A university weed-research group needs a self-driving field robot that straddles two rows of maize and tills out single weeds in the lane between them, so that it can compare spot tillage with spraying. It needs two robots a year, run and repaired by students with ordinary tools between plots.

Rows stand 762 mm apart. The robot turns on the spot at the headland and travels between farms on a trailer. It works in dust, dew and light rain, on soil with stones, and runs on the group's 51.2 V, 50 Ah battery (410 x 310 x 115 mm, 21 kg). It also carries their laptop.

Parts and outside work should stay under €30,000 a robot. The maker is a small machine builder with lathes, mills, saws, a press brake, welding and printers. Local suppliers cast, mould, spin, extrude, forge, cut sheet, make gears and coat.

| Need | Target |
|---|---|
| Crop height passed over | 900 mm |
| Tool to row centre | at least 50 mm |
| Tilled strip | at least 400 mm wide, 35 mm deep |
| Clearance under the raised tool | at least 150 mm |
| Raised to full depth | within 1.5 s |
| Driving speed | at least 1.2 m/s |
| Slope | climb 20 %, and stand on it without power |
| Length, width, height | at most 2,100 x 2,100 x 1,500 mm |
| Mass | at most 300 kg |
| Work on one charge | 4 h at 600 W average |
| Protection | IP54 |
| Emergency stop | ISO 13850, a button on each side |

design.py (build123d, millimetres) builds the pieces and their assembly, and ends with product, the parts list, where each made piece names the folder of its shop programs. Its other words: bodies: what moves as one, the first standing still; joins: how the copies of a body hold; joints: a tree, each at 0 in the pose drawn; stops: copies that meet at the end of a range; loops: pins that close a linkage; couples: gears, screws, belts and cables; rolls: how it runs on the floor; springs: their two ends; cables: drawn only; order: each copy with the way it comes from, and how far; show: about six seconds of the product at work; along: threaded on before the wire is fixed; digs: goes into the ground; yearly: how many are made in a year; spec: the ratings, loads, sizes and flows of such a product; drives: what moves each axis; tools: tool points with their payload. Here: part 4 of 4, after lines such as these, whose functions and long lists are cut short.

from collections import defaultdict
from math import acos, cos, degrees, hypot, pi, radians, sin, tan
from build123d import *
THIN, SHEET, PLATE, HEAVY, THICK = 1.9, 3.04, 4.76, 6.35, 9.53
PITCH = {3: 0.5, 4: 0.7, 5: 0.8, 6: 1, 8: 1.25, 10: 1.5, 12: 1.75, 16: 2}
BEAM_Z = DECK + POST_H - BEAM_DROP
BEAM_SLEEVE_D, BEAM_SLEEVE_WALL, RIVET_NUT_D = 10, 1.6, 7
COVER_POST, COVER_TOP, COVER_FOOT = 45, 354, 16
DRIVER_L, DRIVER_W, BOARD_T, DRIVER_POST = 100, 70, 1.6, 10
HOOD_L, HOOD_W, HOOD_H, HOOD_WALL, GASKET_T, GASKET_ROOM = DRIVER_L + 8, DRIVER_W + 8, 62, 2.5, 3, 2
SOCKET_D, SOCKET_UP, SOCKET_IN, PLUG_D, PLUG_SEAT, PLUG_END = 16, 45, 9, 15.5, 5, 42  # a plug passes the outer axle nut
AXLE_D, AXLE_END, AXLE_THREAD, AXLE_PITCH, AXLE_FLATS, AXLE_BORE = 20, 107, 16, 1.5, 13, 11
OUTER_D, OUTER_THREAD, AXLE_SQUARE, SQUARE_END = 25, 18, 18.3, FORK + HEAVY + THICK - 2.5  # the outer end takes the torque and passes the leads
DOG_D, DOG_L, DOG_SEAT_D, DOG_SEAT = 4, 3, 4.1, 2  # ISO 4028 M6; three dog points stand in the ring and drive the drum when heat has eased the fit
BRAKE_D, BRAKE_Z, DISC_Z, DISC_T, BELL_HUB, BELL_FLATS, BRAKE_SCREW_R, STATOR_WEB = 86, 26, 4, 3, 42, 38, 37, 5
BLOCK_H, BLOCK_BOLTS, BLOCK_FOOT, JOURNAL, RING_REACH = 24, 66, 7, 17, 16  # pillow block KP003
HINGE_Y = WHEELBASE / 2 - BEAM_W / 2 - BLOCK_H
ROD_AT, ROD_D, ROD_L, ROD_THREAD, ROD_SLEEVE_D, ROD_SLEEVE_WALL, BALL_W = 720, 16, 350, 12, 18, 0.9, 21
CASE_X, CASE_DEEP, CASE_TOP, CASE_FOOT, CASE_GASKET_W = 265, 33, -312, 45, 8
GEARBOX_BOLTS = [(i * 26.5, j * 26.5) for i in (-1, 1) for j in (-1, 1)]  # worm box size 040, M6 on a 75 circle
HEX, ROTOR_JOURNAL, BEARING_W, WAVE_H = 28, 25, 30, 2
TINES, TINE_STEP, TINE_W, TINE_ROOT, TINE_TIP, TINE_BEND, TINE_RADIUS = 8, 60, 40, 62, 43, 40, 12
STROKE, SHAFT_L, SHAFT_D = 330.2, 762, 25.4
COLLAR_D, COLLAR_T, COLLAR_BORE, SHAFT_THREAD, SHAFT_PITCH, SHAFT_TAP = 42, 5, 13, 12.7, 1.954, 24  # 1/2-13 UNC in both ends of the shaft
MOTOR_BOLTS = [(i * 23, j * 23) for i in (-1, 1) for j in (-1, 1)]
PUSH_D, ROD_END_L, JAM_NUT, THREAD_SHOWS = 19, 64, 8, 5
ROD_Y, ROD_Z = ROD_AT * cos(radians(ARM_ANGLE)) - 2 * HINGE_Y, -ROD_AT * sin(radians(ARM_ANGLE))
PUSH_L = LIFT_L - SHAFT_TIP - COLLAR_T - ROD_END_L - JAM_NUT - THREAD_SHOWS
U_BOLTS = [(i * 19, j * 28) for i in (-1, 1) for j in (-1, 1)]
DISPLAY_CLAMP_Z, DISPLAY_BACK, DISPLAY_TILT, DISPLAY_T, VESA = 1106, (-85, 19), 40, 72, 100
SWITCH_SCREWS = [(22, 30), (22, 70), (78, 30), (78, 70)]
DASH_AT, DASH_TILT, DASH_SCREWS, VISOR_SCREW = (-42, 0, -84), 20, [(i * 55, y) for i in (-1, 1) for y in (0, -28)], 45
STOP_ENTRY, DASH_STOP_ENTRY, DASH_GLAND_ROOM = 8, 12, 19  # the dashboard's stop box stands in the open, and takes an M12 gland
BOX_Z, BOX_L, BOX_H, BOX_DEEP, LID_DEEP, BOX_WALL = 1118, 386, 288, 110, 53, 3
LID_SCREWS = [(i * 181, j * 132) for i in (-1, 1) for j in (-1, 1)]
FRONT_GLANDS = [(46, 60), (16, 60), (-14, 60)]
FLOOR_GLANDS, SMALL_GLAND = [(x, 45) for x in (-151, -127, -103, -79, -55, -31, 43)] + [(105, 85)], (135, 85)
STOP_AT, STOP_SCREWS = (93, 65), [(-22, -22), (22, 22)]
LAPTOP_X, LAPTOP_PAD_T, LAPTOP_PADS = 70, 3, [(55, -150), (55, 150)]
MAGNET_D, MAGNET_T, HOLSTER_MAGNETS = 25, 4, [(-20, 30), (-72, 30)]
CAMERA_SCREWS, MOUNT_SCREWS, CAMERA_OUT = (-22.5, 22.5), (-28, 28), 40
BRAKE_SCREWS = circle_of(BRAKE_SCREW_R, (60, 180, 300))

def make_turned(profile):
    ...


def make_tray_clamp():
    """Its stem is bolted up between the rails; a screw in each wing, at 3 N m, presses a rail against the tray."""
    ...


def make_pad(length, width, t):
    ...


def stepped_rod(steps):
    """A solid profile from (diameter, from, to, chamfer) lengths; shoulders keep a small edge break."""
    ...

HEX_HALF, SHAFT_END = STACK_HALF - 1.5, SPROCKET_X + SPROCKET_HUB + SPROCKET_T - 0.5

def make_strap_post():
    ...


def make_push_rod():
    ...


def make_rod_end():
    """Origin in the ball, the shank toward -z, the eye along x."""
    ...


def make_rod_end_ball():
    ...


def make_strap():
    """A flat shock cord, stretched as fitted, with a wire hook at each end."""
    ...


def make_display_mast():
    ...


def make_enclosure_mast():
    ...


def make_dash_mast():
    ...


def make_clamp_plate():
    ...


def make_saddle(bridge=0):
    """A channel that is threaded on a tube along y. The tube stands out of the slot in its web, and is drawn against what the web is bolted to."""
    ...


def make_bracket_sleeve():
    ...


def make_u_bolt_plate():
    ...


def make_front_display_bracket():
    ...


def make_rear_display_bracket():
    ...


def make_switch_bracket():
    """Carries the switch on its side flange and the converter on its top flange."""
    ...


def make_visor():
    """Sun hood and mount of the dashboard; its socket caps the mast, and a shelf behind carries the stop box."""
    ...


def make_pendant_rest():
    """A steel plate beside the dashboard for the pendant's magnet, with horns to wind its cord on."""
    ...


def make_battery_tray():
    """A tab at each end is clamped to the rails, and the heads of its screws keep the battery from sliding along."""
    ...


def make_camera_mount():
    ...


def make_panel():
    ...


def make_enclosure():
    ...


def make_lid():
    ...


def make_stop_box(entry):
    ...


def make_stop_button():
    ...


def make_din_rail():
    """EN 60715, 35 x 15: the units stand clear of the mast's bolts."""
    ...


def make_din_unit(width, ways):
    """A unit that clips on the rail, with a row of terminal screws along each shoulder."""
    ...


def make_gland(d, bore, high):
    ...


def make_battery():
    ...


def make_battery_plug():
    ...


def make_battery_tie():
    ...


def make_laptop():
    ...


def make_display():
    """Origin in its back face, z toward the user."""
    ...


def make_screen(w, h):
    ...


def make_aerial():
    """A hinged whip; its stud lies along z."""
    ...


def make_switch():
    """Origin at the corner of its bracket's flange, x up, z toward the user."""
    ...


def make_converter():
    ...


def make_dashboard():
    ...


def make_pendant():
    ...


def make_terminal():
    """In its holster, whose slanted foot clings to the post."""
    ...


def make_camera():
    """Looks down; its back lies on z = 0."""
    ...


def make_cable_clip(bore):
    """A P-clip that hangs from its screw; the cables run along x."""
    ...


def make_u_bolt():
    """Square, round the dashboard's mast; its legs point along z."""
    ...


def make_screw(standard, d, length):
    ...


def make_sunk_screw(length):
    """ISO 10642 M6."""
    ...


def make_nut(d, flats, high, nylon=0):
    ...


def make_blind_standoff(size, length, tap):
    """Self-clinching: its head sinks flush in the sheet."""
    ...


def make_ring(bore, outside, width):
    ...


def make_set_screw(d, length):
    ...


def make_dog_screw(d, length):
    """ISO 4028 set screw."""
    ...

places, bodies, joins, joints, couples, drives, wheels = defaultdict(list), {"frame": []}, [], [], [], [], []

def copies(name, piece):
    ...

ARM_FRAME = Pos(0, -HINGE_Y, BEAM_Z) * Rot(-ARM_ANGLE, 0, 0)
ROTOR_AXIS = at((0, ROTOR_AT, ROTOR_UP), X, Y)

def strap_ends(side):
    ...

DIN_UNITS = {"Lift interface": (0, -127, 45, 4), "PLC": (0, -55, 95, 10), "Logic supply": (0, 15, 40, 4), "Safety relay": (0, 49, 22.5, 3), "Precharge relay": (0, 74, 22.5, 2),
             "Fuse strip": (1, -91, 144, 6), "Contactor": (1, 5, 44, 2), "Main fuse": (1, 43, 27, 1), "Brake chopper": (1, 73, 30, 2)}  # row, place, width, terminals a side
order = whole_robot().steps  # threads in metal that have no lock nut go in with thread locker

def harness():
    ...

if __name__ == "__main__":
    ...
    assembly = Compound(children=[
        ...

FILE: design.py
        *copies("Strap post", make_strap_post()),  # Strap post
        *copies("Push rod", make_push_rod()),  # Push rod
        *copies("Rod end", make_rod_end()),  # Rod end
        *copies("Rod end ball", make_rod_end_ball()),  # Rod end ball
        *copies("Strap", make_strap()),  # Strap
        *copies("Display mast", make_display_mast()),  # Display mast
        *copies("Enclosure mast", make_enclosure_mast()),  # Enclosure mast
        *copies("Dash mast", make_dash_mast()),  # Dash mast
        *copies("Clamp plate", make_clamp_plate()),  # Clamp plate
        *copies("Saddle", make_saddle()),  # Saddle
        *copies("Bracket sleeve", make_bracket_sleeve()),  # Bracket sleeve
        *copies("U bolt plate", make_u_bolt_plate()),  # U bolt plate
        *copies("Front display bracket", make_front_display_bracket()),  # Front display bracket
        *copies("Rear display bracket", make_rear_display_bracket()),  # Rear display bracket
        *copies("Switch bracket", make_switch_bracket()),  # Switch bracket

        *copies("Tray clamp", make_tray_clamp()),  # Tray clamp
        *copies("Visor", make_visor()),  # Visor
        *copies("Pendant rest", make_pendant_rest()),  # Pendant rest
        *copies("Battery tray", make_battery_tray()),  # Battery tray
        *copies("Camera mount", make_camera_mount()),  # Camera mount
        *copies("Panel", make_panel()),  # Panel
        *copies("U bolt", make_u_bolt()),  # U bolt
        *copies("Enclosure", make_enclosure()),  # Enclosure
        *copies("Enclosure lid", make_lid()),  # Enclosure lid
        *copies("Small gland", make_gland(12, 6.5, 21)),  # Small gland
        *copies("Gland", make_gland(16, 10, 25)),  # Gland
        *copies("Stop box", make_stop_box(STOP_ENTRY)),  # Stop box
        *copies("Dash stop box", make_stop_box(DASH_STOP_ENTRY)),  # Dash stop box
        *copies("Stop button", make_stop_button()),  # Stop button
        *copies("Magnet", make_turned(stepped_rod([(MAGNET_D, 0, MAGNET_T, 0.3)]))),  # Magnet
        *copies("DIN rail", make_din_rail()),  # DIN rail
        *copies("Lift interface", make_din_unit(*DIN_UNITS["Lift interface"][2:])),  # Lift interface
        *copies("PLC", make_din_unit(*DIN_UNITS["PLC"][2:])),  # PLC
        *copies("Logic supply", make_din_unit(*DIN_UNITS["Logic supply"][2:])),  # Logic supply
        *copies("Safety relay", make_din_unit(*DIN_UNITS["Safety relay"][2:])),  # Safety relay
        *copies("Precharge relay", make_din_unit(*DIN_UNITS["Precharge relay"][2:])),  # Precharge relay
        *copies("Fuse strip", make_din_unit(*DIN_UNITS["Fuse strip"][2:])),  # Fuse strip
        *copies("Contactor", make_din_unit(*DIN_UNITS["Contactor"][2:])),  # Contactor
        *copies("Main fuse", make_din_unit(*DIN_UNITS["Main fuse"][2:])),  # Main fuse
        *copies("Brake chopper", make_din_unit(*DIN_UNITS["Brake chopper"][2:])),  # Brake chopper
        *copies("Battery", make_battery()),  # Battery
        *copies("Battery plug", make_battery_plug()),  # Battery plug
        *copies("Battery tie", make_battery_tie()),  # Battery tie
        *copies("Laptop", make_laptop()),  # Laptop
        *copies("Laptop pad", make_pad(150, 50, LAPTOP_PAD_T)),  # Laptop pad
        *copies("Terminal", make_terminal()),  # Terminal
        *copies("Display", make_display()),  # Display
        *copies("Display screen", make_screen(252, 147)),  # Display screen
        *copies("Aerial", make_aerial()),  # Aerial
        *copies("Ethernet switch", make_switch()),  # Ethernet switch
        *copies("Converter", make_converter()),  # Converter
        *copies("Dashboard", make_dashboard()),  # Dashboard
        *copies("Dashboard screen", make_screen(118, 72)),  # Dashboard screen
        *copies("Pendant", make_pendant()),  # Pendant
        *copies("Camera", make_camera()),  # Camera
        *copies("Small clip", make_cable_clip(17)),  # Small clip
        *copies("Large clip", make_cable_clip(28)),  # Large clip
        *copies("Bolt M6x20", make_screw("ISO4017", 6, 20)),  # Bolt M6x20
        *copies("Bolt M6x25", make_screw("ISO4017", 6, 25)),  # Bolt M6x25
        *copies("Bolt M6x70", make_screw("ISO4017", 6, 70)),  # Bolt M6x70
        *copies("Bolt M8x16", make_screw("ISO4017", 8, 16)),  # Bolt M8x16
        *copies("Bolt M8x20", make_screw("ISO4017", 8, 20)),  # Bolt M8x20
        *copies("Rail screw", make_screw("ISO4017", 8, 20)),  # Rail screw
        *copies("Bolt M8x25", make_screw("ISO4017", 8, 25)),  # Bolt M8x25
        *copies("Bolt M8x30", make_screw("ISO4017", 8, 30)),  # Bolt M8x30
        *copies("Bolt M8x60", make_screw("ISO4017", 8, 60)),  # Bolt M8x60
        *copies("Bolt M10x75", make_screw("ISO4017", 10, 75)),  # Bolt M10x75
        *copies("Shear bolt", make_screw("ISO4017", 4, 40)),  # Shear bolt
        *copies("Cap screw M4x10", make_screw("ISO4762", 4, 10)),  # Cap screw M4x10
        *copies("Cap screw M4x12", make_screw("ISO4762", 4, 12)),  # Cap screw M4x12
        *copies("Cap screw M4x50", make_screw("ISO4762", 4, 50)),  # Cap screw M4x50
        *copies("Cap screw M5x16", make_screw("ISO4762", 5, 16)),  # Cap screw M5x16
        *copies("Cap screw M5x20", make_screw("ISO4762", 5, 20)),  # Cap screw M5x20
        *copies("Sunk screw M6x16", make_sunk_screw(16)),  # Sunk screw M6x16
        *copies("Button screw M3x6", make_screw("ISO7380", 3, 6)),  # Button screw M3x6
        *copies("Button screw M3x8", make_screw("ISO7380", 3, 8)),  # Button screw M3x8
        *copies("Button screw M4x6", make_screw("ISO7380", 4, 6)),  # Button screw M4x6
        *copies("Button screw M5x12", make_screw("ISO7380", 5, 12)),  # Button screw M5x12
        *copies("Button screw M6x10", make_screw("ISO7380", 6, 10)),  # Button screw M6x10
        *copies("Button screw M6x12", make_screw("ISO7380", 6, 12)),  # Button screw M6x12
        *copies("Button screw M6x25", make_screw("ISO7380", 6, 25)),  # Button screw M6x25
        *copies("Button screw M8x20", make_screw("ISO7380", 8, 20)),  # Button screw M8x20
        *copies("Button screw M8x30", make_screw("ISO7380", 8, 30)),  # Button screw M8x30
        *copies("Set screw M4x4", make_set_screw(4, 4)),  # Set screw M4x4
        *copies("Set screw M5x6", make_set_screw(5, 6)),  # Set screw M5x6
        *copies("Set screw M6x10", make_dog_screw(6, 10)),  # Set screw M6x10
        *copies("Lock nut M4", make_nut(4, 7, 3.2, 1.8)),  # Lock nut M4
        *copies("Lock nut M6", make_nut(6, 10, 5.2, 1.8)),  # Lock nut M6
        *copies("Lock nut M8", make_nut(8, 13, 6.8, 2.4)),  # Lock nut M8
        *copies("Lock nut M10", make_nut(10, 16, 8.4, 3)),  # Lock nut M10
        *copies("Lock nut M12", make_nut(12, 18, 10.8, 3.6)),  # Lock nut M12
        *copies("Jam nut M16", make_nut(ROD_D, 24, JAM_NUT)),  # Jam nut M16
        *copies("Axle nut", make_nut(16, 24, 14.8)),  # Axle nut
        *copies("Outer nut", make_nut(OUTER_THREAD, 27, 9)),  # Outer nut
        *copies("Rivet nut", make_ring(5, RIVET_NUT_D, 10)),  # Rivet nut
        *copies("Washer M4", make_ring(4.3, 9, 0.8)),  # Washer M4
        *copies("Washer M6", make_ring(6.4, 12, 1.6)),  # Washer M6
        *copies("Washer M10", make_ring(10.5, 20, 2)),  # Washer M10
        *copies("Washer M12", make_ring(13, 24, 2.5)),  # Washer M12
        *copies("Washer M16", make_ring(17, 30, 3)),  # Washer M16
        *copies("Standoff M3x10", make_blind_standoff(3, DRIVER_POST, 6.5)),  # Standoff M3x10
        *copies("Standoff M5x35", make_blind_standoff(5, CASE_DEEP + GASKET_ROOM, 14)),  # Standoff M5x35
        *copies("Standoff M6x45", make_blind_standoff(6, COVER_POST, 16)),  # Standoff M6x45
    ])


def made(folder, material, finish, **more):
    return {"folder": folder, "material": material, "finish": finish, **more}


def bought(name, finish, material, grams, *threads, **more):
    return {"bought": name, "finish": finish, "material": material, "grams": grams, **({"threads": [t for some in threads for t in some]} if threads else {}), **more}


def thread(d, start, end, male=False, pitch=None):
    return [{"male": male, "d": d, "pitch": pitch or PITCH[d], "from": list(start), "to": list(end)}]


def threads(d, points, start, end):
    return [t for p in points for t in thread(d, (*p, start), (*p, end))]


STEEL, STRONG, ALLOY, FOLDING = "mild steel S235", "structural steel S355", "aluminium 6061-T6", "aluminium 5052-H32"
RED, BLACK, GREY, CREAM, ZINC = "#b5122b paint", "#1b1b1c paint", "#4a4d54 paint", "#e6e2d3 paint", "zinc steel"
ORCA, GEAR_MOTOR = "ORCA-15-48V tubular linear motor, 1061 N, 762 shaft, IP68", "brushless gear motor 48 V 750 W with Hall sensors and 15:1 worm gearbox 040"
DISPLAY, DASHBOARD = "field computer with 11.6 inch touch display, 24 V 40 W", "dashboard with 5 inch touch display, 24 V 5 W, terminated CAN"
HUB_MOTOR, BRAKE = "frameless outer-rotor brushless motor 158 x 46, 48 V 420 W, 12 N m", "spring-applied brake 86 x 26, 8 N m, released by 48 V 15 W"
ROD_END = "ball rod end ISO 12240-4 K, M16 female"
STOP_THREADS = threads(4, [(-y, z) for y, z in STOP_SCREWS], 0, 10) + thread(22, (0, 0, 46), (0, 0, 30), pitch=1)
SOCKET_THREAD = thread(SOCKET_D, (0, 0, 0), (0, 0, -SOCKET_IN), True, 1)

product = {
    "name": "Crop-straddling spot-tillage robot",
    "yearly": 2,
    "pieces": {
        "Axle": made("axle", "alloy steel 42CrMo4", ZINC),
        "Rotor bell": made("rotor_bell", ALLOY, "aluminium"),
        "Sun": made("sun", "case-hardening steel 16MnCr5", "steel"),
        "Planet": made("planet", "case-hardening steel 16MnCr5", "steel"),
        "Planet bush": bought("oil-filled sintered bronze bush ISO 2795 14x18x16", "bronze", "sintered bronze", 11),
        "Planet pin": made("planet_pin", "alloy steel 42CrMo4", "steel"),
        "Planet carrier": made("planet_carrier", "steel C45", "steel"),
        "Axle sleeve": made("axle_sleeve", "steel C45", "steel"),
        "Hub spacer": made("hub_spacer", "stainless steel 304", "stainless steel"),
        "Outer spacer": made("outer_spacer", "stainless steel 304", "stainless steel"),
        "Ring gear": bought("internal spur gear, module 1.5, 110 teeth, 180 x 18", "steel", "steel C45", 570),
        "Drum": made("drum", ALLOY, "#1b1b1c anodised aluminium"),
        "Hub cover": made("hub_cover", ALLOY, "#1b1b1c anodised aluminium"),
        "Hall board": made("hall_board", "FR4", "green plastic"),
        "Stator": bought(HUB_MOTOR, "copper", "electrical steel M270-35A", 2700),
        "Magnet ring": bought(HUB_MOTOR, "steel", "mild steel S235", 1030),
        "Brake": bought(BRAKE, ZINC, STEEL, 650, threads(4, BRAKE_SCREWS, BRAKE_Z, BRAKE_Z - 9)),
        "Brake disc": bought(BRAKE, "#4a4038 plastic", "phenolic laminate", 20),
        "Rotor bearing inner ring": {"bought": "BEARING 6804"},
        "Rotor bearing outer ring": {"bought": "BEARING 6804"},
        "Hub bearing inner ring": {"bought": "BEARING 6204"},
        "Hub bearing outer ring": {"bought": "BEARING 6204"},
        "Outer bearing inner ring": {"bought": "BEARING 6005"},
        "Outer bearing outer ring": {"bought": "BEARING 6005"},
        "Shaft seal": bought("radial shaft seal 30x40x7 NBR", "black rubber", "rubber NBR", 8),
        "Shim": bought("shim washer DIN 988 20x28x1", "steel", "spring steel", 2.4),
        "Hub key": bought("parallel key DIN 6885 B 6x6x22", "steel", "steel C45", 6),
        "Rotor key": bought("parallel key DIN 6885 B 6x6x28", "steel", "steel C45", 8),
        "Tyre": bought("tyre 4.00-8 chevron, semi-pneumatic", "#2c2926 rubber", "rubber NR", 3600),
        "Outer leg": made("outer_leg", FOLDING, CREAM),
        "Inner leg": made("inner_leg", FOLDING, CREAM),
        "Wheel cover": made("wheel_cover", FOLDING, CREAM),
        "Shelf": made("shelf", FOLDING, CREAM),
        "Torque plate": made("torque_plate", "wear steel 450 HB", ZINC),
        "Rail clamp": made("rail_clamp", ALLOY, CREAM),
        "Driver board": made("driver_board", "FR4", "green plastic"),
        "Thermal pad": bought("thermal gap pad 66 x 22 x 6, 5 W/m K, insulating", "#9fb4c8 rubber", "silicone", 26),
        "Driver hood": made("driver_hood", "PA12", "black plastic"),
        "Hood gasket": made("hood_gasket", "foam", "black rubber"),
        "Hub socket": bought("sealed panel socket M16, keyed, 3 x 30 A and 7 signals, with leads", "black plastic", "PBT-GF30", 14, SOCKET_THREAD),
        "Hub plug": bought("sealed push-pull plug, keyed, 3 x 30 A and 7 signals", "black plastic", "PBT-GF30", 16),
        "Supply socket": bought("sealed panel socket M16, keyed, 2 x 30 A and 4 signals, with leads", "black plastic", "PBT-GF30", 14, SOCKET_THREAD),
        "Supply plug": bought("sealed push-pull plug, keyed, 2 x 30 A and 4 signals", "black plastic", "PBT-GF30", 16),
        "Socket nut": bought("lock nut M16 x 1", "nickel", "brass C360", 3, thread(SOCKET_D, (0, 0, 0), (0, 0, 3), pitch=1)),
        "Lead grommet": bought("slit oval grommet for a slot 60 x 22", "black rubber", "rubber EPDM", 20),
        "Rail": made("rail", STEEL, GREY),
        "Rail plug": bought("ribbed plug for 38.1 square tube", "#2a2826 plastic", "LDPE", 18),
        "Rail tie": bought("cable tie 5 x 250", "black plastic", "PA6", 1.5, flexible=True),
        "Post": made("post", STEEL, BLACK),
        "Foot plate": made("foot_plate", STEEL, "#3a3836 paint"),
        "Crush sleeve": made("crush_sleeve", STEEL, BLACK),
        "Front beam": made("front_beam", STEEL, RED),
        "Rear beam": made("rear_beam", STEEL, RED),
        "End plate": made("end_plate", STEEL, RED),
        "Beam sleeve": made("beam_sleeve", STEEL, RED),
        "Pivot shaft": made("pivot_shaft", STRONG, BLACK),
        "Arm": made("arm", STEEL, BLACK),
        "Cross bar": made("cross_bar", STEEL, BLACK),
        "Hitch plate": made("hitch_plate", STEEL, BLACK),
        "Pillow block": bought("pillow block bearing KP003", "zinc", "zinc", 110),
        "Pillow block insert": bought("pillow block bearing KP003", "steel", "bearing steel 100Cr6", 45, thread(4, (12.5, 0, RING_REACH - 4), (JOURNAL / 2, 0, RING_REACH - 4))),
        "Lift rod": made("lift_rod", "alloy steel 42CrMo4", ZINC),
        "Rod sleeve": made("rod_sleeve", STEEL, "#4a4d54 paint"),
        "Chain case": made("chain_case", STRONG, CREAM),
        "Bearing case": made("bearing_case", STRONG, CREAM),
        "Case cover": made("case_cover", STEEL, CREAM),
        "Case end": made("case_end", STEEL, CREAM),
        "Case gasket": made("case_gasket", "foam", "black rubber"),
        "Case seal": bought("radial shaft seal 25x35x4 NBR", "black rubber", "rubber NBR", 4),
        "Skid": made("skid", STRONG, CREAM),
        "Motor plate": made("motor_plate", STEEL, ZINC),
        "Hitch lug": made("hitch_lug", STEEL, CREAM),
        "Tiller hood": made("tiller_hood", STEEL, "#6b645b paint"),
        "Hood end": made("hood_end", STEEL, "#6b645b paint"),
        "Rotor shaft": made("rotor_shaft", "steel C45", ZINC),
        "Tine": made("tine", "alloy steel 42CrMo4", "#1b1b1c paint"),
        "Left tine": made("left_tine", "alloy steel 42CrMo4", "#1b1b1c paint"),
        "Tine flange": made("tine_flange", STRONG, "#1b1b1c paint"),
        "Tine spacer": made("tine_spacer", STEEL, ZINC),
        "End spacer": made("end_spacer", STEEL, ZINC),
        "Sprocket": made("sprocket", "steel C45", "blackened steel"),
        "Drive sprocket": made("drive_sprocket", "steel C45", "blackened steel"),
        "Wave washer": bought("wave washer 25.4 x 38, 4 high when free", "stainless steel", "stainless spring steel 301", 3),
        "Chain": bought("roller chain ISO 606 08B-1, 44 links with connecting link", "blackened steel", "steel C45", 390),
        "End washer": bought("large washer M6 x 24 x 1.6", ZINC, STEEL, 5),
        "Gear motor": bought(GEAR_MOTOR, BLACK, "aluminium A380", 8000, threads(6, GEARBOX_BOLTS, 0, -12)),
        "Gear motor shaft": bought(GEAR_MOTOR, "steel", "steel C45", 470, threads(6, [(0, 0)], SHAFT_END - CASE_X + HEAVY, SHAFT_END - CASE_X + HEAVY - 15)),
        "Flange bearing": bought("two-bolt flange bearing SBLF205, triple-sealed", GREY, "cast iron", 300),
        "Flange bearing insert": bought("two-bolt flange bearing SBLF205, triple-sealed", "steel", "bearing steel 100Cr6", 140, thread(5, (19, 0, BEARING_W - 4), (ROTOR_JOURNAL / 2, 0, BEARING_W - 4))),
        "Lift stator": bought(ORCA, "#55565a anodised aluminium", "aluminium 6063-T6", 4600, threads(5, MOTOR_BOLTS, 0, 12)),
        "Lift shaft": bought(ORCA, "stainless steel", "stainless steel 304", 2900, *(thread(SHAFT_THREAD, (0, 0, z), (0, 0, z + way * SHAFT_TAP), pitch=SHAFT_PITCH) for z, way in ((0, -1), (-SHAFT_L, 1)))),
        "Shaft collar": made("shaft_collar", "stainless steel 304", "stainless steel"),
        "Tail collar": made("tail_collar", STEEL, ZINC, threads=thread(SHAFT_THREAD, (0, 0, 20), (0, 0, 3), True, SHAFT_PITCH)),
        "Lift buffer": bought("polyurethane buffer ring 24.8 x 41 x 11, 90 Shore A", "black rubber", "rubber", 12),
        "Latch magnet": bought("neodymium pot magnet 40 x 8, 500 N", "nickel", "neodymium magnet", 75),
        "Latch pad": bought("rubber disc 38 x 5, 50 Shore A", "black rubber", "rubber CR", 7),
        "Rear tube": made("rear_tube", ALLOY, "aluminium"),
        "Tube cap": made("tube_cap", ALLOY, "aluminium"),
        "Tube flange": made("tube_flange", ALLOY, "aluminium"),
        "Trunnion pin": made("trunnion_pin", "stainless steel 304", "stainless steel"),
        "Strap post": made("strap_post", "stainless steel 304", "stainless steel"),
        "Push rod": made("push_rod", "stainless steel 304", "stainless steel", threads=thread(SHAFT_THREAD, (0, 0, -25), (0, 0, -3), True, SHAFT_PITCH) + thread(ROD_D, (0, 0, PUSH_L + 37), (0, 0, PUSH_L + 3), True)),
        "Rod end": bought(ROD_END, ZINC, "steel C45", 175, threads(ROD_D, [(0, 0)], -ROD_END_L, 28 - ROD_END_L)),
        "Rod end ball": bought(ROD_END, "steel", "bearing steel 100Cr6", 50),
        "Strap": bought("flat braided shock cord with hooks, UV-proof, 750 free, for 110 % stretch, 115 N as fitted and 160 N at 1330", "#45464a rubber", "rubber NR", 110),
        "Display mast": made("display_mast", STEEL, GREY),
        "Enclosure mast": made("enclosure_mast", STEEL, GREY),
        "Dash mast": made("dash_mast", STEEL, GREY),
        "Clamp plate": made("clamp_plate", STEEL, BLACK),
        "Saddle": made("saddle", STRONG, BLACK),
        "Bracket sleeve": made("bracket_sleeve", STEEL, BLACK),
        "U bolt plate": made("u_bolt_plate", STEEL, BLACK),
        "Front display bracket": made("front_display_bracket", STEEL, BLACK),
        "Rear display bracket": made("rear_display_bracket", STEEL, BLACK),
        "Switch bracket": made("switch_bracket", STEEL, BLACK),
        "Tray clamp": made("tray_clamp", ALLOY, GREY),
        "Visor": made("visor", "PA12", "black plastic"),
        "Pendant rest": made("pendant_rest", STEEL, "#b9bdc2 paint"),
        "Battery tray": made("battery_tray", FOLDING, "#8d9094 paint"),
        "Camera mount": made("camera_mount", FOLDING, BLACK),
        "Panel": made("panel", FOLDING, "aluminium"),
        "U bolt": bought("square U-bolt M6, 32 x 86", ZINC, "bolt steel 23MnB4", 47, *(thread(6, (x, 0, 86), (x, 0, 56), True) for x, _ in U_BOLTS[::2])),
        "Enclosure": bought("IP66 enclosure 386 x 288 x 163, base, supplied drilled", "#dcdee0 plastic", "ASA", 1000, threads(5, LID_SCREWS, BOX_DEEP, BOX_DEEP - 16),
                            *(thread(16, (-BOX_L / 2, y, z), (BOX_WALL - BOX_L / 2, y, z), pitch=1.5) for y, z in FRONT_GLANDS),
                            *(thread(16, (x, -BOX_H / 2, z), (x, BOX_WALL - BOX_H / 2, z), pitch=1.5) for x, z in FLOOR_GLANDS),
                            thread(12, (SMALL_GLAND[0], -BOX_H / 2, SMALL_GLAND[1]), (SMALL_GLAND[0], BOX_WALL - BOX_H / 2, SMALL_GLAND[1]), pitch=1.5)),
        "Enclosure lid": bought("IP66 enclosure 386 x 288 x 163, lid with gasket", "#b9c0b8 plastic", "PC", 780),
        "Small gland": bought("cable gland M12 x 1.5 for 3 to 6.5 mm", "black plastic", "PA6", 5, thread(12, (0, 0, 0), (0, 0, -8), True, 1.5)),
        "Gland": bought("cable gland M16 x 1.5 for 5 to 10 mm", "black plastic", "PA6", 9, thread(16, (0, 0, 0), (0, 0, -8), True, 1.5)),
        "Stop box": bought("stop station box 72 x 72 with contact block, 2 NC", "#f2bd16 plastic", "PC", 110, STOP_THREADS),
        "Dash stop box": bought("stop station box 72 x 72 with M12 entry and contact block, 2 NC", "#f2bd16 plastic", "PC", 110, STOP_THREADS, thread(DASH_STOP_ENTRY, (0, 0, 0), (0, 0, 10), pitch=1.5)),
        "Stop button": bought("emergency stop mushroom button, 22 mm, 24 V 3 A, NC", "#d5161c plastic", "PC", 45, thread(22, (0, 0, 0), (0, 0, -16), True, 1)),
        "Magnet": bought("neodymium disc magnet 25 x 4, 70 N", "nickel", "neodymium magnet", 15),
        "DIN rail": bought("mounting rail EN 60715 35 x 15 x 254", ZINC, "galvanised steel DX51D", 125),
        "Lift interface": bought("interface box for the lift motor, 24 V, RS422", "#303236 plastic", "PC V0", 150),
        "PLC": bought("PLC 24 V with Ethernet and terminated CAN", "#60666d plastic", "PC V0", 350),
        "Logic supply": bought("DC converter 48 V to 24 V 5 A", "#b8bbbf plastic", "PC V0", 400),
        "Safety relay": bought("two-channel safety relay 24 V with contactor feedback and outputs delayed 0.5 s", "#f2bd16 plastic", "PC V0", 190),
        "Precharge relay": bought("precharge relay 60 V with 47 ohm resistor, coil 24 V", "#60666d plastic", "PC V0", 130),
        "Fuse strip": bought("fuse and terminal strip with return bar, 6 + 2 ways, 60 V, 5 to 40 A", "#c9c5b8 plastic", "PC V0", 420),
        "Contactor": bought("DC contactor 60 V 150 A with mirror contact, coil 24 V", "#e8e8e8 plastic", "PC V0", 480),
        "Main fuse": bought("fuse holder with 125 A 80 V fuse", "#e8e8e8 plastic", "PC V0", 160),
        "Brake chopper": bought("brake chopper with its resistor, 57 V 30 A, 1 kJ a stop", "#b8bbbf plastic", "PC V0", 320),
        "Battery": bought("LiFePO4 battery 51.2 V 50 Ah with BMS for 100 A and 200 A for 10 s, protection and thermistor", "#1d55b0 plastic", "ABS V0", 21000),
        "Battery plug": bought("keyed two-pole battery plug 120 A", "#8a3a58 plastic", "PC V0", 70),
        "Battery tie": bought("releasable cable tie 9 x 1000", "black plastic", "PA6", 15, flexible=True),
        "Laptop": bought("laptop computer, 15 inch", "#4b535e plastic", "PC-ABS", 2100),
        "Laptop pad": bought("self-adhesive hook-and-loop pad 150 x 50, both halves", "black plastic", "PA6", 8),
        "Terminal": bought("handheld USB terminal 5 V in a magnetic holster", "#1c1f26 plastic", "PC-ABS", 450),
        "Display": bought(DISPLAY, "#d9dadb paint", "aluminium A380", 2600, threads(4, [(i * VESA / 2, j * VESA / 2) for i in (-1, 1) for j in (-1, 1)], 0, 10),
                          *(thread(6, (side * 140, 42, 48), (side * 132, 42, 48)) for side in (-1, 1))),
        "Display screen": bought(DISPLAY, "#1a2436 plastic", "glass", 95),
        "Aerial": bought("hinged whip aerial 2.4 GHz", "black plastic", "TPU", 20, thread(6, (0, 0, 0), (0, 0, -8), True)),
        "Ethernet switch": bought("IP67 Ethernet switch with M12 sockets, 24 V 5 W", "#b9bdc2 paint", "aluminium A380", 750, threads(4, [(x, 90 - y) for x, y in SWITCH_SCREWS], 0, 10)),
        "Converter": bought("sealed DC converter 48 V to 24 V 10 A with junction box", "aluminium", "aluminium A380", 420),
        "Dashboard": bought(DASHBOARD, "#6d6c70 plastic", "PC-ABS", 480, threads(4, DASH_SCREWS, 0, 10)),
        "Dashboard screen": bought(DASHBOARD, "#27343d plastic", "glass", 22),
        "Pendant": bought("joystick pendant 24 V with magnetic back", "#2b2c2f plastic", "PC-ABS", 140),
        "Camera": bought("USB depth camera 5 V, 90 x 25 x 25", "aluminium", "aluminium 6063-T6", 75, threads(3, [(x, 0) for x in CAMERA_SCREWS], 0, -6)),
        "Small clip": bought("P-clip 17 x 12", ZINC, "steel DC01", 8),
        "Large clip": bought("P-clip 28 x 12", ZINC, "steel DC01", 12),
        "Bolt M6x20": {"bought": "ISO4017 M6x20"},
        "Bolt M6x25": {"bought": "ISO4017 M6x25"},
        "Bolt M6x70": {"bought": "ISO4017 M6x70", "finish": "blackened steel"},
        "Bolt M8x16": {"bought": "ISO4017 M8x16", "finish": "blackened steel"},
        "Bolt M8x20": {"bought": "ISO4017 M8x20"},
        "Rail screw": {"bought": "ISO4017 M8x20", "finish": "blackened steel"},
        "Bolt M8x25": {"bought": "ISO4017 M8x25"},
        "Bolt M8x30": {"bought": "ISO4017 M8x30", "finish": "blackened steel"},
        "Bolt M8x60": {"bought": "ISO4017 M8x60"},
        "Bolt M10x75": {"bought": "ISO4017 M10x75", "finish": "#c9b277 steel"},
        "Shear bolt": {"bought": "ISO4017 M4x40"},
        "Cap screw M4x10": {"bought": "ISO4762 M4x10"},
        "Cap screw M4x12": {"bought": "ISO4762 M4x12"},
        "Cap screw M4x50": {"bought": "ISO4762 M4x50"},
        "Cap screw M5x16": {"bought": "ISO4762 M5x16"},
        "Cap screw M5x20": {"bought": "ISO4762 M5x20"},
        "Sunk screw M6x16": {"bought": "ISO10642 M6x16"},
        "Button screw M3x6": {"bought": "ISO7380 M3x6"},
        "Button screw M3x8": {"bought": "ISO7380 M3x8"},
        "Button screw M4x6": {"bought": "ISO7380 M4x6"},
        "Button screw M5x12": {"bought": "ISO7380 M5x12"},
        "Button screw M6x10": {"bought": "ISO7380 M6x10"},
        "Button screw M6x12": {"bought": "ISO7380 M6x12"},
        "Button screw M6x25": {"bought": "ISO7380 M6x25"},
        "Button screw M8x20": {"bought": "ISO7380 M8x20"},
        "Button screw M8x30": {"bought": "ISO7380 M8x30"},
        "Set screw M4x4": {"bought": "ISO4026 M4x4"},
        "Set screw M5x6": {"bought": "ISO4026 M5x6"},
        "Set screw M6x10": bought("dog-point set screw ISO 4028 M6 x 10", "blackened steel", "alloy steel 42CrMo4", 1.4, thread(6, (0, 0, 0), (0, 0, DOG_L - 10), True)),
        "Lock nut M4": {"bought": "ISO10511 M4"},
        "Lock nut M6": {"bought": "ISO7040 M6"},
        "Lock nut M8": {"bought": "ISO7040 M8"},
        "Lock nut M10": {"bought": "ISO7040 M10"},
        "Lock nut M12": {"bought": "ISO7040 M12"},
        "Jam nut M16": {"bought": "ISO4035 M16"},
        "Axle nut": {"bought": "ISO4032 M16x1.5"},
        "Outer nut": bought("thin nut ISO 8675 M18 x 1.5", ZINC, "steel C45", 27, thread(OUTER_THREAD, (0, 0, 0), (0, 0, 9), pitch=AXLE_PITCH)),
        "Rivet nut": bought("rivet nut M5, flush head", ZINC, "cold-heading steel C10C", 1.5, thread(5, (0, 0, 10), (0, 0, 0))),
        "Washer M4": {"bought": "ISO7089 M4"},
        "Washer M6": {"bought": "ISO7089 M6"},
        "Washer M10": {"bought": "ISO7089 M10"},
        "Washer M12": {"bought": "ISO7089 M12"},
        "Washer M16": {"bought": "ISO7089 M16"},
        "Standoff M3x10": bought("blind self-clinching standoff M3 x 10", ZINC, "free-cutting steel 11SMnPb30", 0.8, thread(3, (0, 0, DRIVER_POST), (0, 0, 3.5))),
        "Standoff M5x35": bought("blind self-clinching standoff M5 x 35", ZINC, "free-cutting steel 11SMnPb30", 9, thread(5, (0, 0, CASE_DEEP + GASKET_ROOM), (0, 0, CASE_DEEP + GASKET_ROOM - 14))),
        "Standoff M6x45": bought("blind self-clinching standoff M6 x 45", CREAM, "free-cutting steel 11SMnPb30", 17, thread(6, (0, 0, COVER_POST), (0, 0, COVER_POST - 16))),
    },
    "bodies": bodies,
    "joins": joins,
    "joints": joints,
    "loops": [{"between": ["lift shaft", "arm"], "at": [0, HINGE_Y + ROD_Y, BEAM_Z + ROD_Z], "axis": [1, 0, 0]}],
    "stops": [{"joint": "lift", "at": 0, "between": ["Tail collar-1", "Latch magnet-1"]}, {"joint": "lift", "at": STROKE, "between": ["Lift buffer-1", "Lift stator-1"]}],
    "couples": couples,
    "drives": drives,
    "springs": [{"copy": f"Strap-{k + 1}", "from": ["lift motor", list(strap_ends(side)[0])], "to": ["arm", list(strap_ends(side)[1])]} for k, side in enumerate((-1, 1))],
    "rolls": {"along": [0, -1, 0], "wheels": wheels},
    "digs": [f"{name}-{k + 1}" for name in ("Tine", "Left tine") for k in range(TINES)],
    "tools": [{"on": "Rotor shaft-1", "at": list((ARM_FRAME * ROTOR_AXIS).position), "payload_kg": 6}],  # soil that clings to the 51 kg of arm and tiller
    # Battery rail, 51.2 V, which the PLC caps at 100 A, as every drive at its peak would draw 130: battery, plug and two 16 mm2 leads, minus to the strip's return bar and plus to the 125 A main fuse.
    #   It feeds the contactor and the strip's two unswitched ways, 5 A for the logic supply and 7.5 A for the converter. The battery is charged with its plug pulled, to 56 V.
    # Motor rail, 51.2 V behind the contactor. The precharge relay fills the drivers' 3.3 mF through 47 ohm for 1 s before it closes; the chopper keeps the rail at 57 V, under the 58 that the lift motor bears. Six switched ways:
    #   four wheel drivers, each limited to 15 A on a 20 A fuse, by 9 mm leads (2 x 2.5 mm2, CAN in and out) to their supply plugs;
    #     from each, through its hub plug, three 2.5 mm2 phases (27 A peak) to the stator, a 3 mm lead (5 V) to the Hall board and a 3 mm lead (51.2 V, 0.3 A) to the brake
    #   the rotor's driver in the enclosure, 40 A, by a 9 mm lead and a 3 mm CAN lead, and from it a 9 mm phase lead and a 3 mm Hall lead (5 V) to the gear motor
    #   the lift motor, whose driver is inside it, 30 A fast fuse, by a 9 mm lead; its 6 mm data lead goes to the lift interface, which the PLC triggers
    # Logic rail, 24 V, 5 A from the logic supply: PLC, lift interface, safety relay, precharge relay and the contactor's coil. It stays alive at a stop.
    # Stop, category 1: either button opens both channels of the safety relay. The PLC at once brakes wheels and rotor and sets the lift to damp; 0.5 s later the relay drops the contactor,
    #   whatever the PLC does, and the four brakes close. The contactor's mirror contact bars a new start if it has welded.
    # CAN is one line, from the PLC out and back through each driver's lead to the dashboard, with 120 ohm in those two.
    # Mast rail, 24 V, 10 A from the converter, whose 7 mm lead also brings CAN and the second stop button's loop: display, Ethernet switch, dashboard, pendant.
    # The laptop runs on its own battery and reads camera and terminal by USB and the PLC by Ethernet.
    "cables": harness(),
    "order": order,
    "show": [{"move": {"roll": 400, "tiller rotor": 720}, "seconds": 1.5, "steady": True},
             {"move": {"roll": 520, "tiller rotor": 1260, "lift": STROKE}, "seconds": 1},
             {"move": {"roll": 800, "tiller rotor": 2340}, "seconds": 2, "steady": True},
             {"move": {"roll": 920, "tiller rotor": 2880, "lift": 0}, "seconds": 1},
             {"move": {"roll": 1100, "tiller rotor": 3240}, "seconds": 0.8}],
    "spec": {"grams": 250000,
             "size": [1870, 1845, 1350], "volts": 51.2, "watts": 600, "run_hours": 4, "ip": 54,
             "work": [{"drive": "lift", "by": "motor", "out": "arm", "travel": 26, "newtons": 330000, "rated": 1061}],  # the stroke takes a second, and may use the peak force
             "loads": [{"joint": "lift", "newtons": 1061}, {"joint": "tiller rotor", "newton_metres": 76}, {"joint": "front left wheel", "newton_metres": 142}]},  # a stone that stops the rotor shears its bolt at 76 N m
}
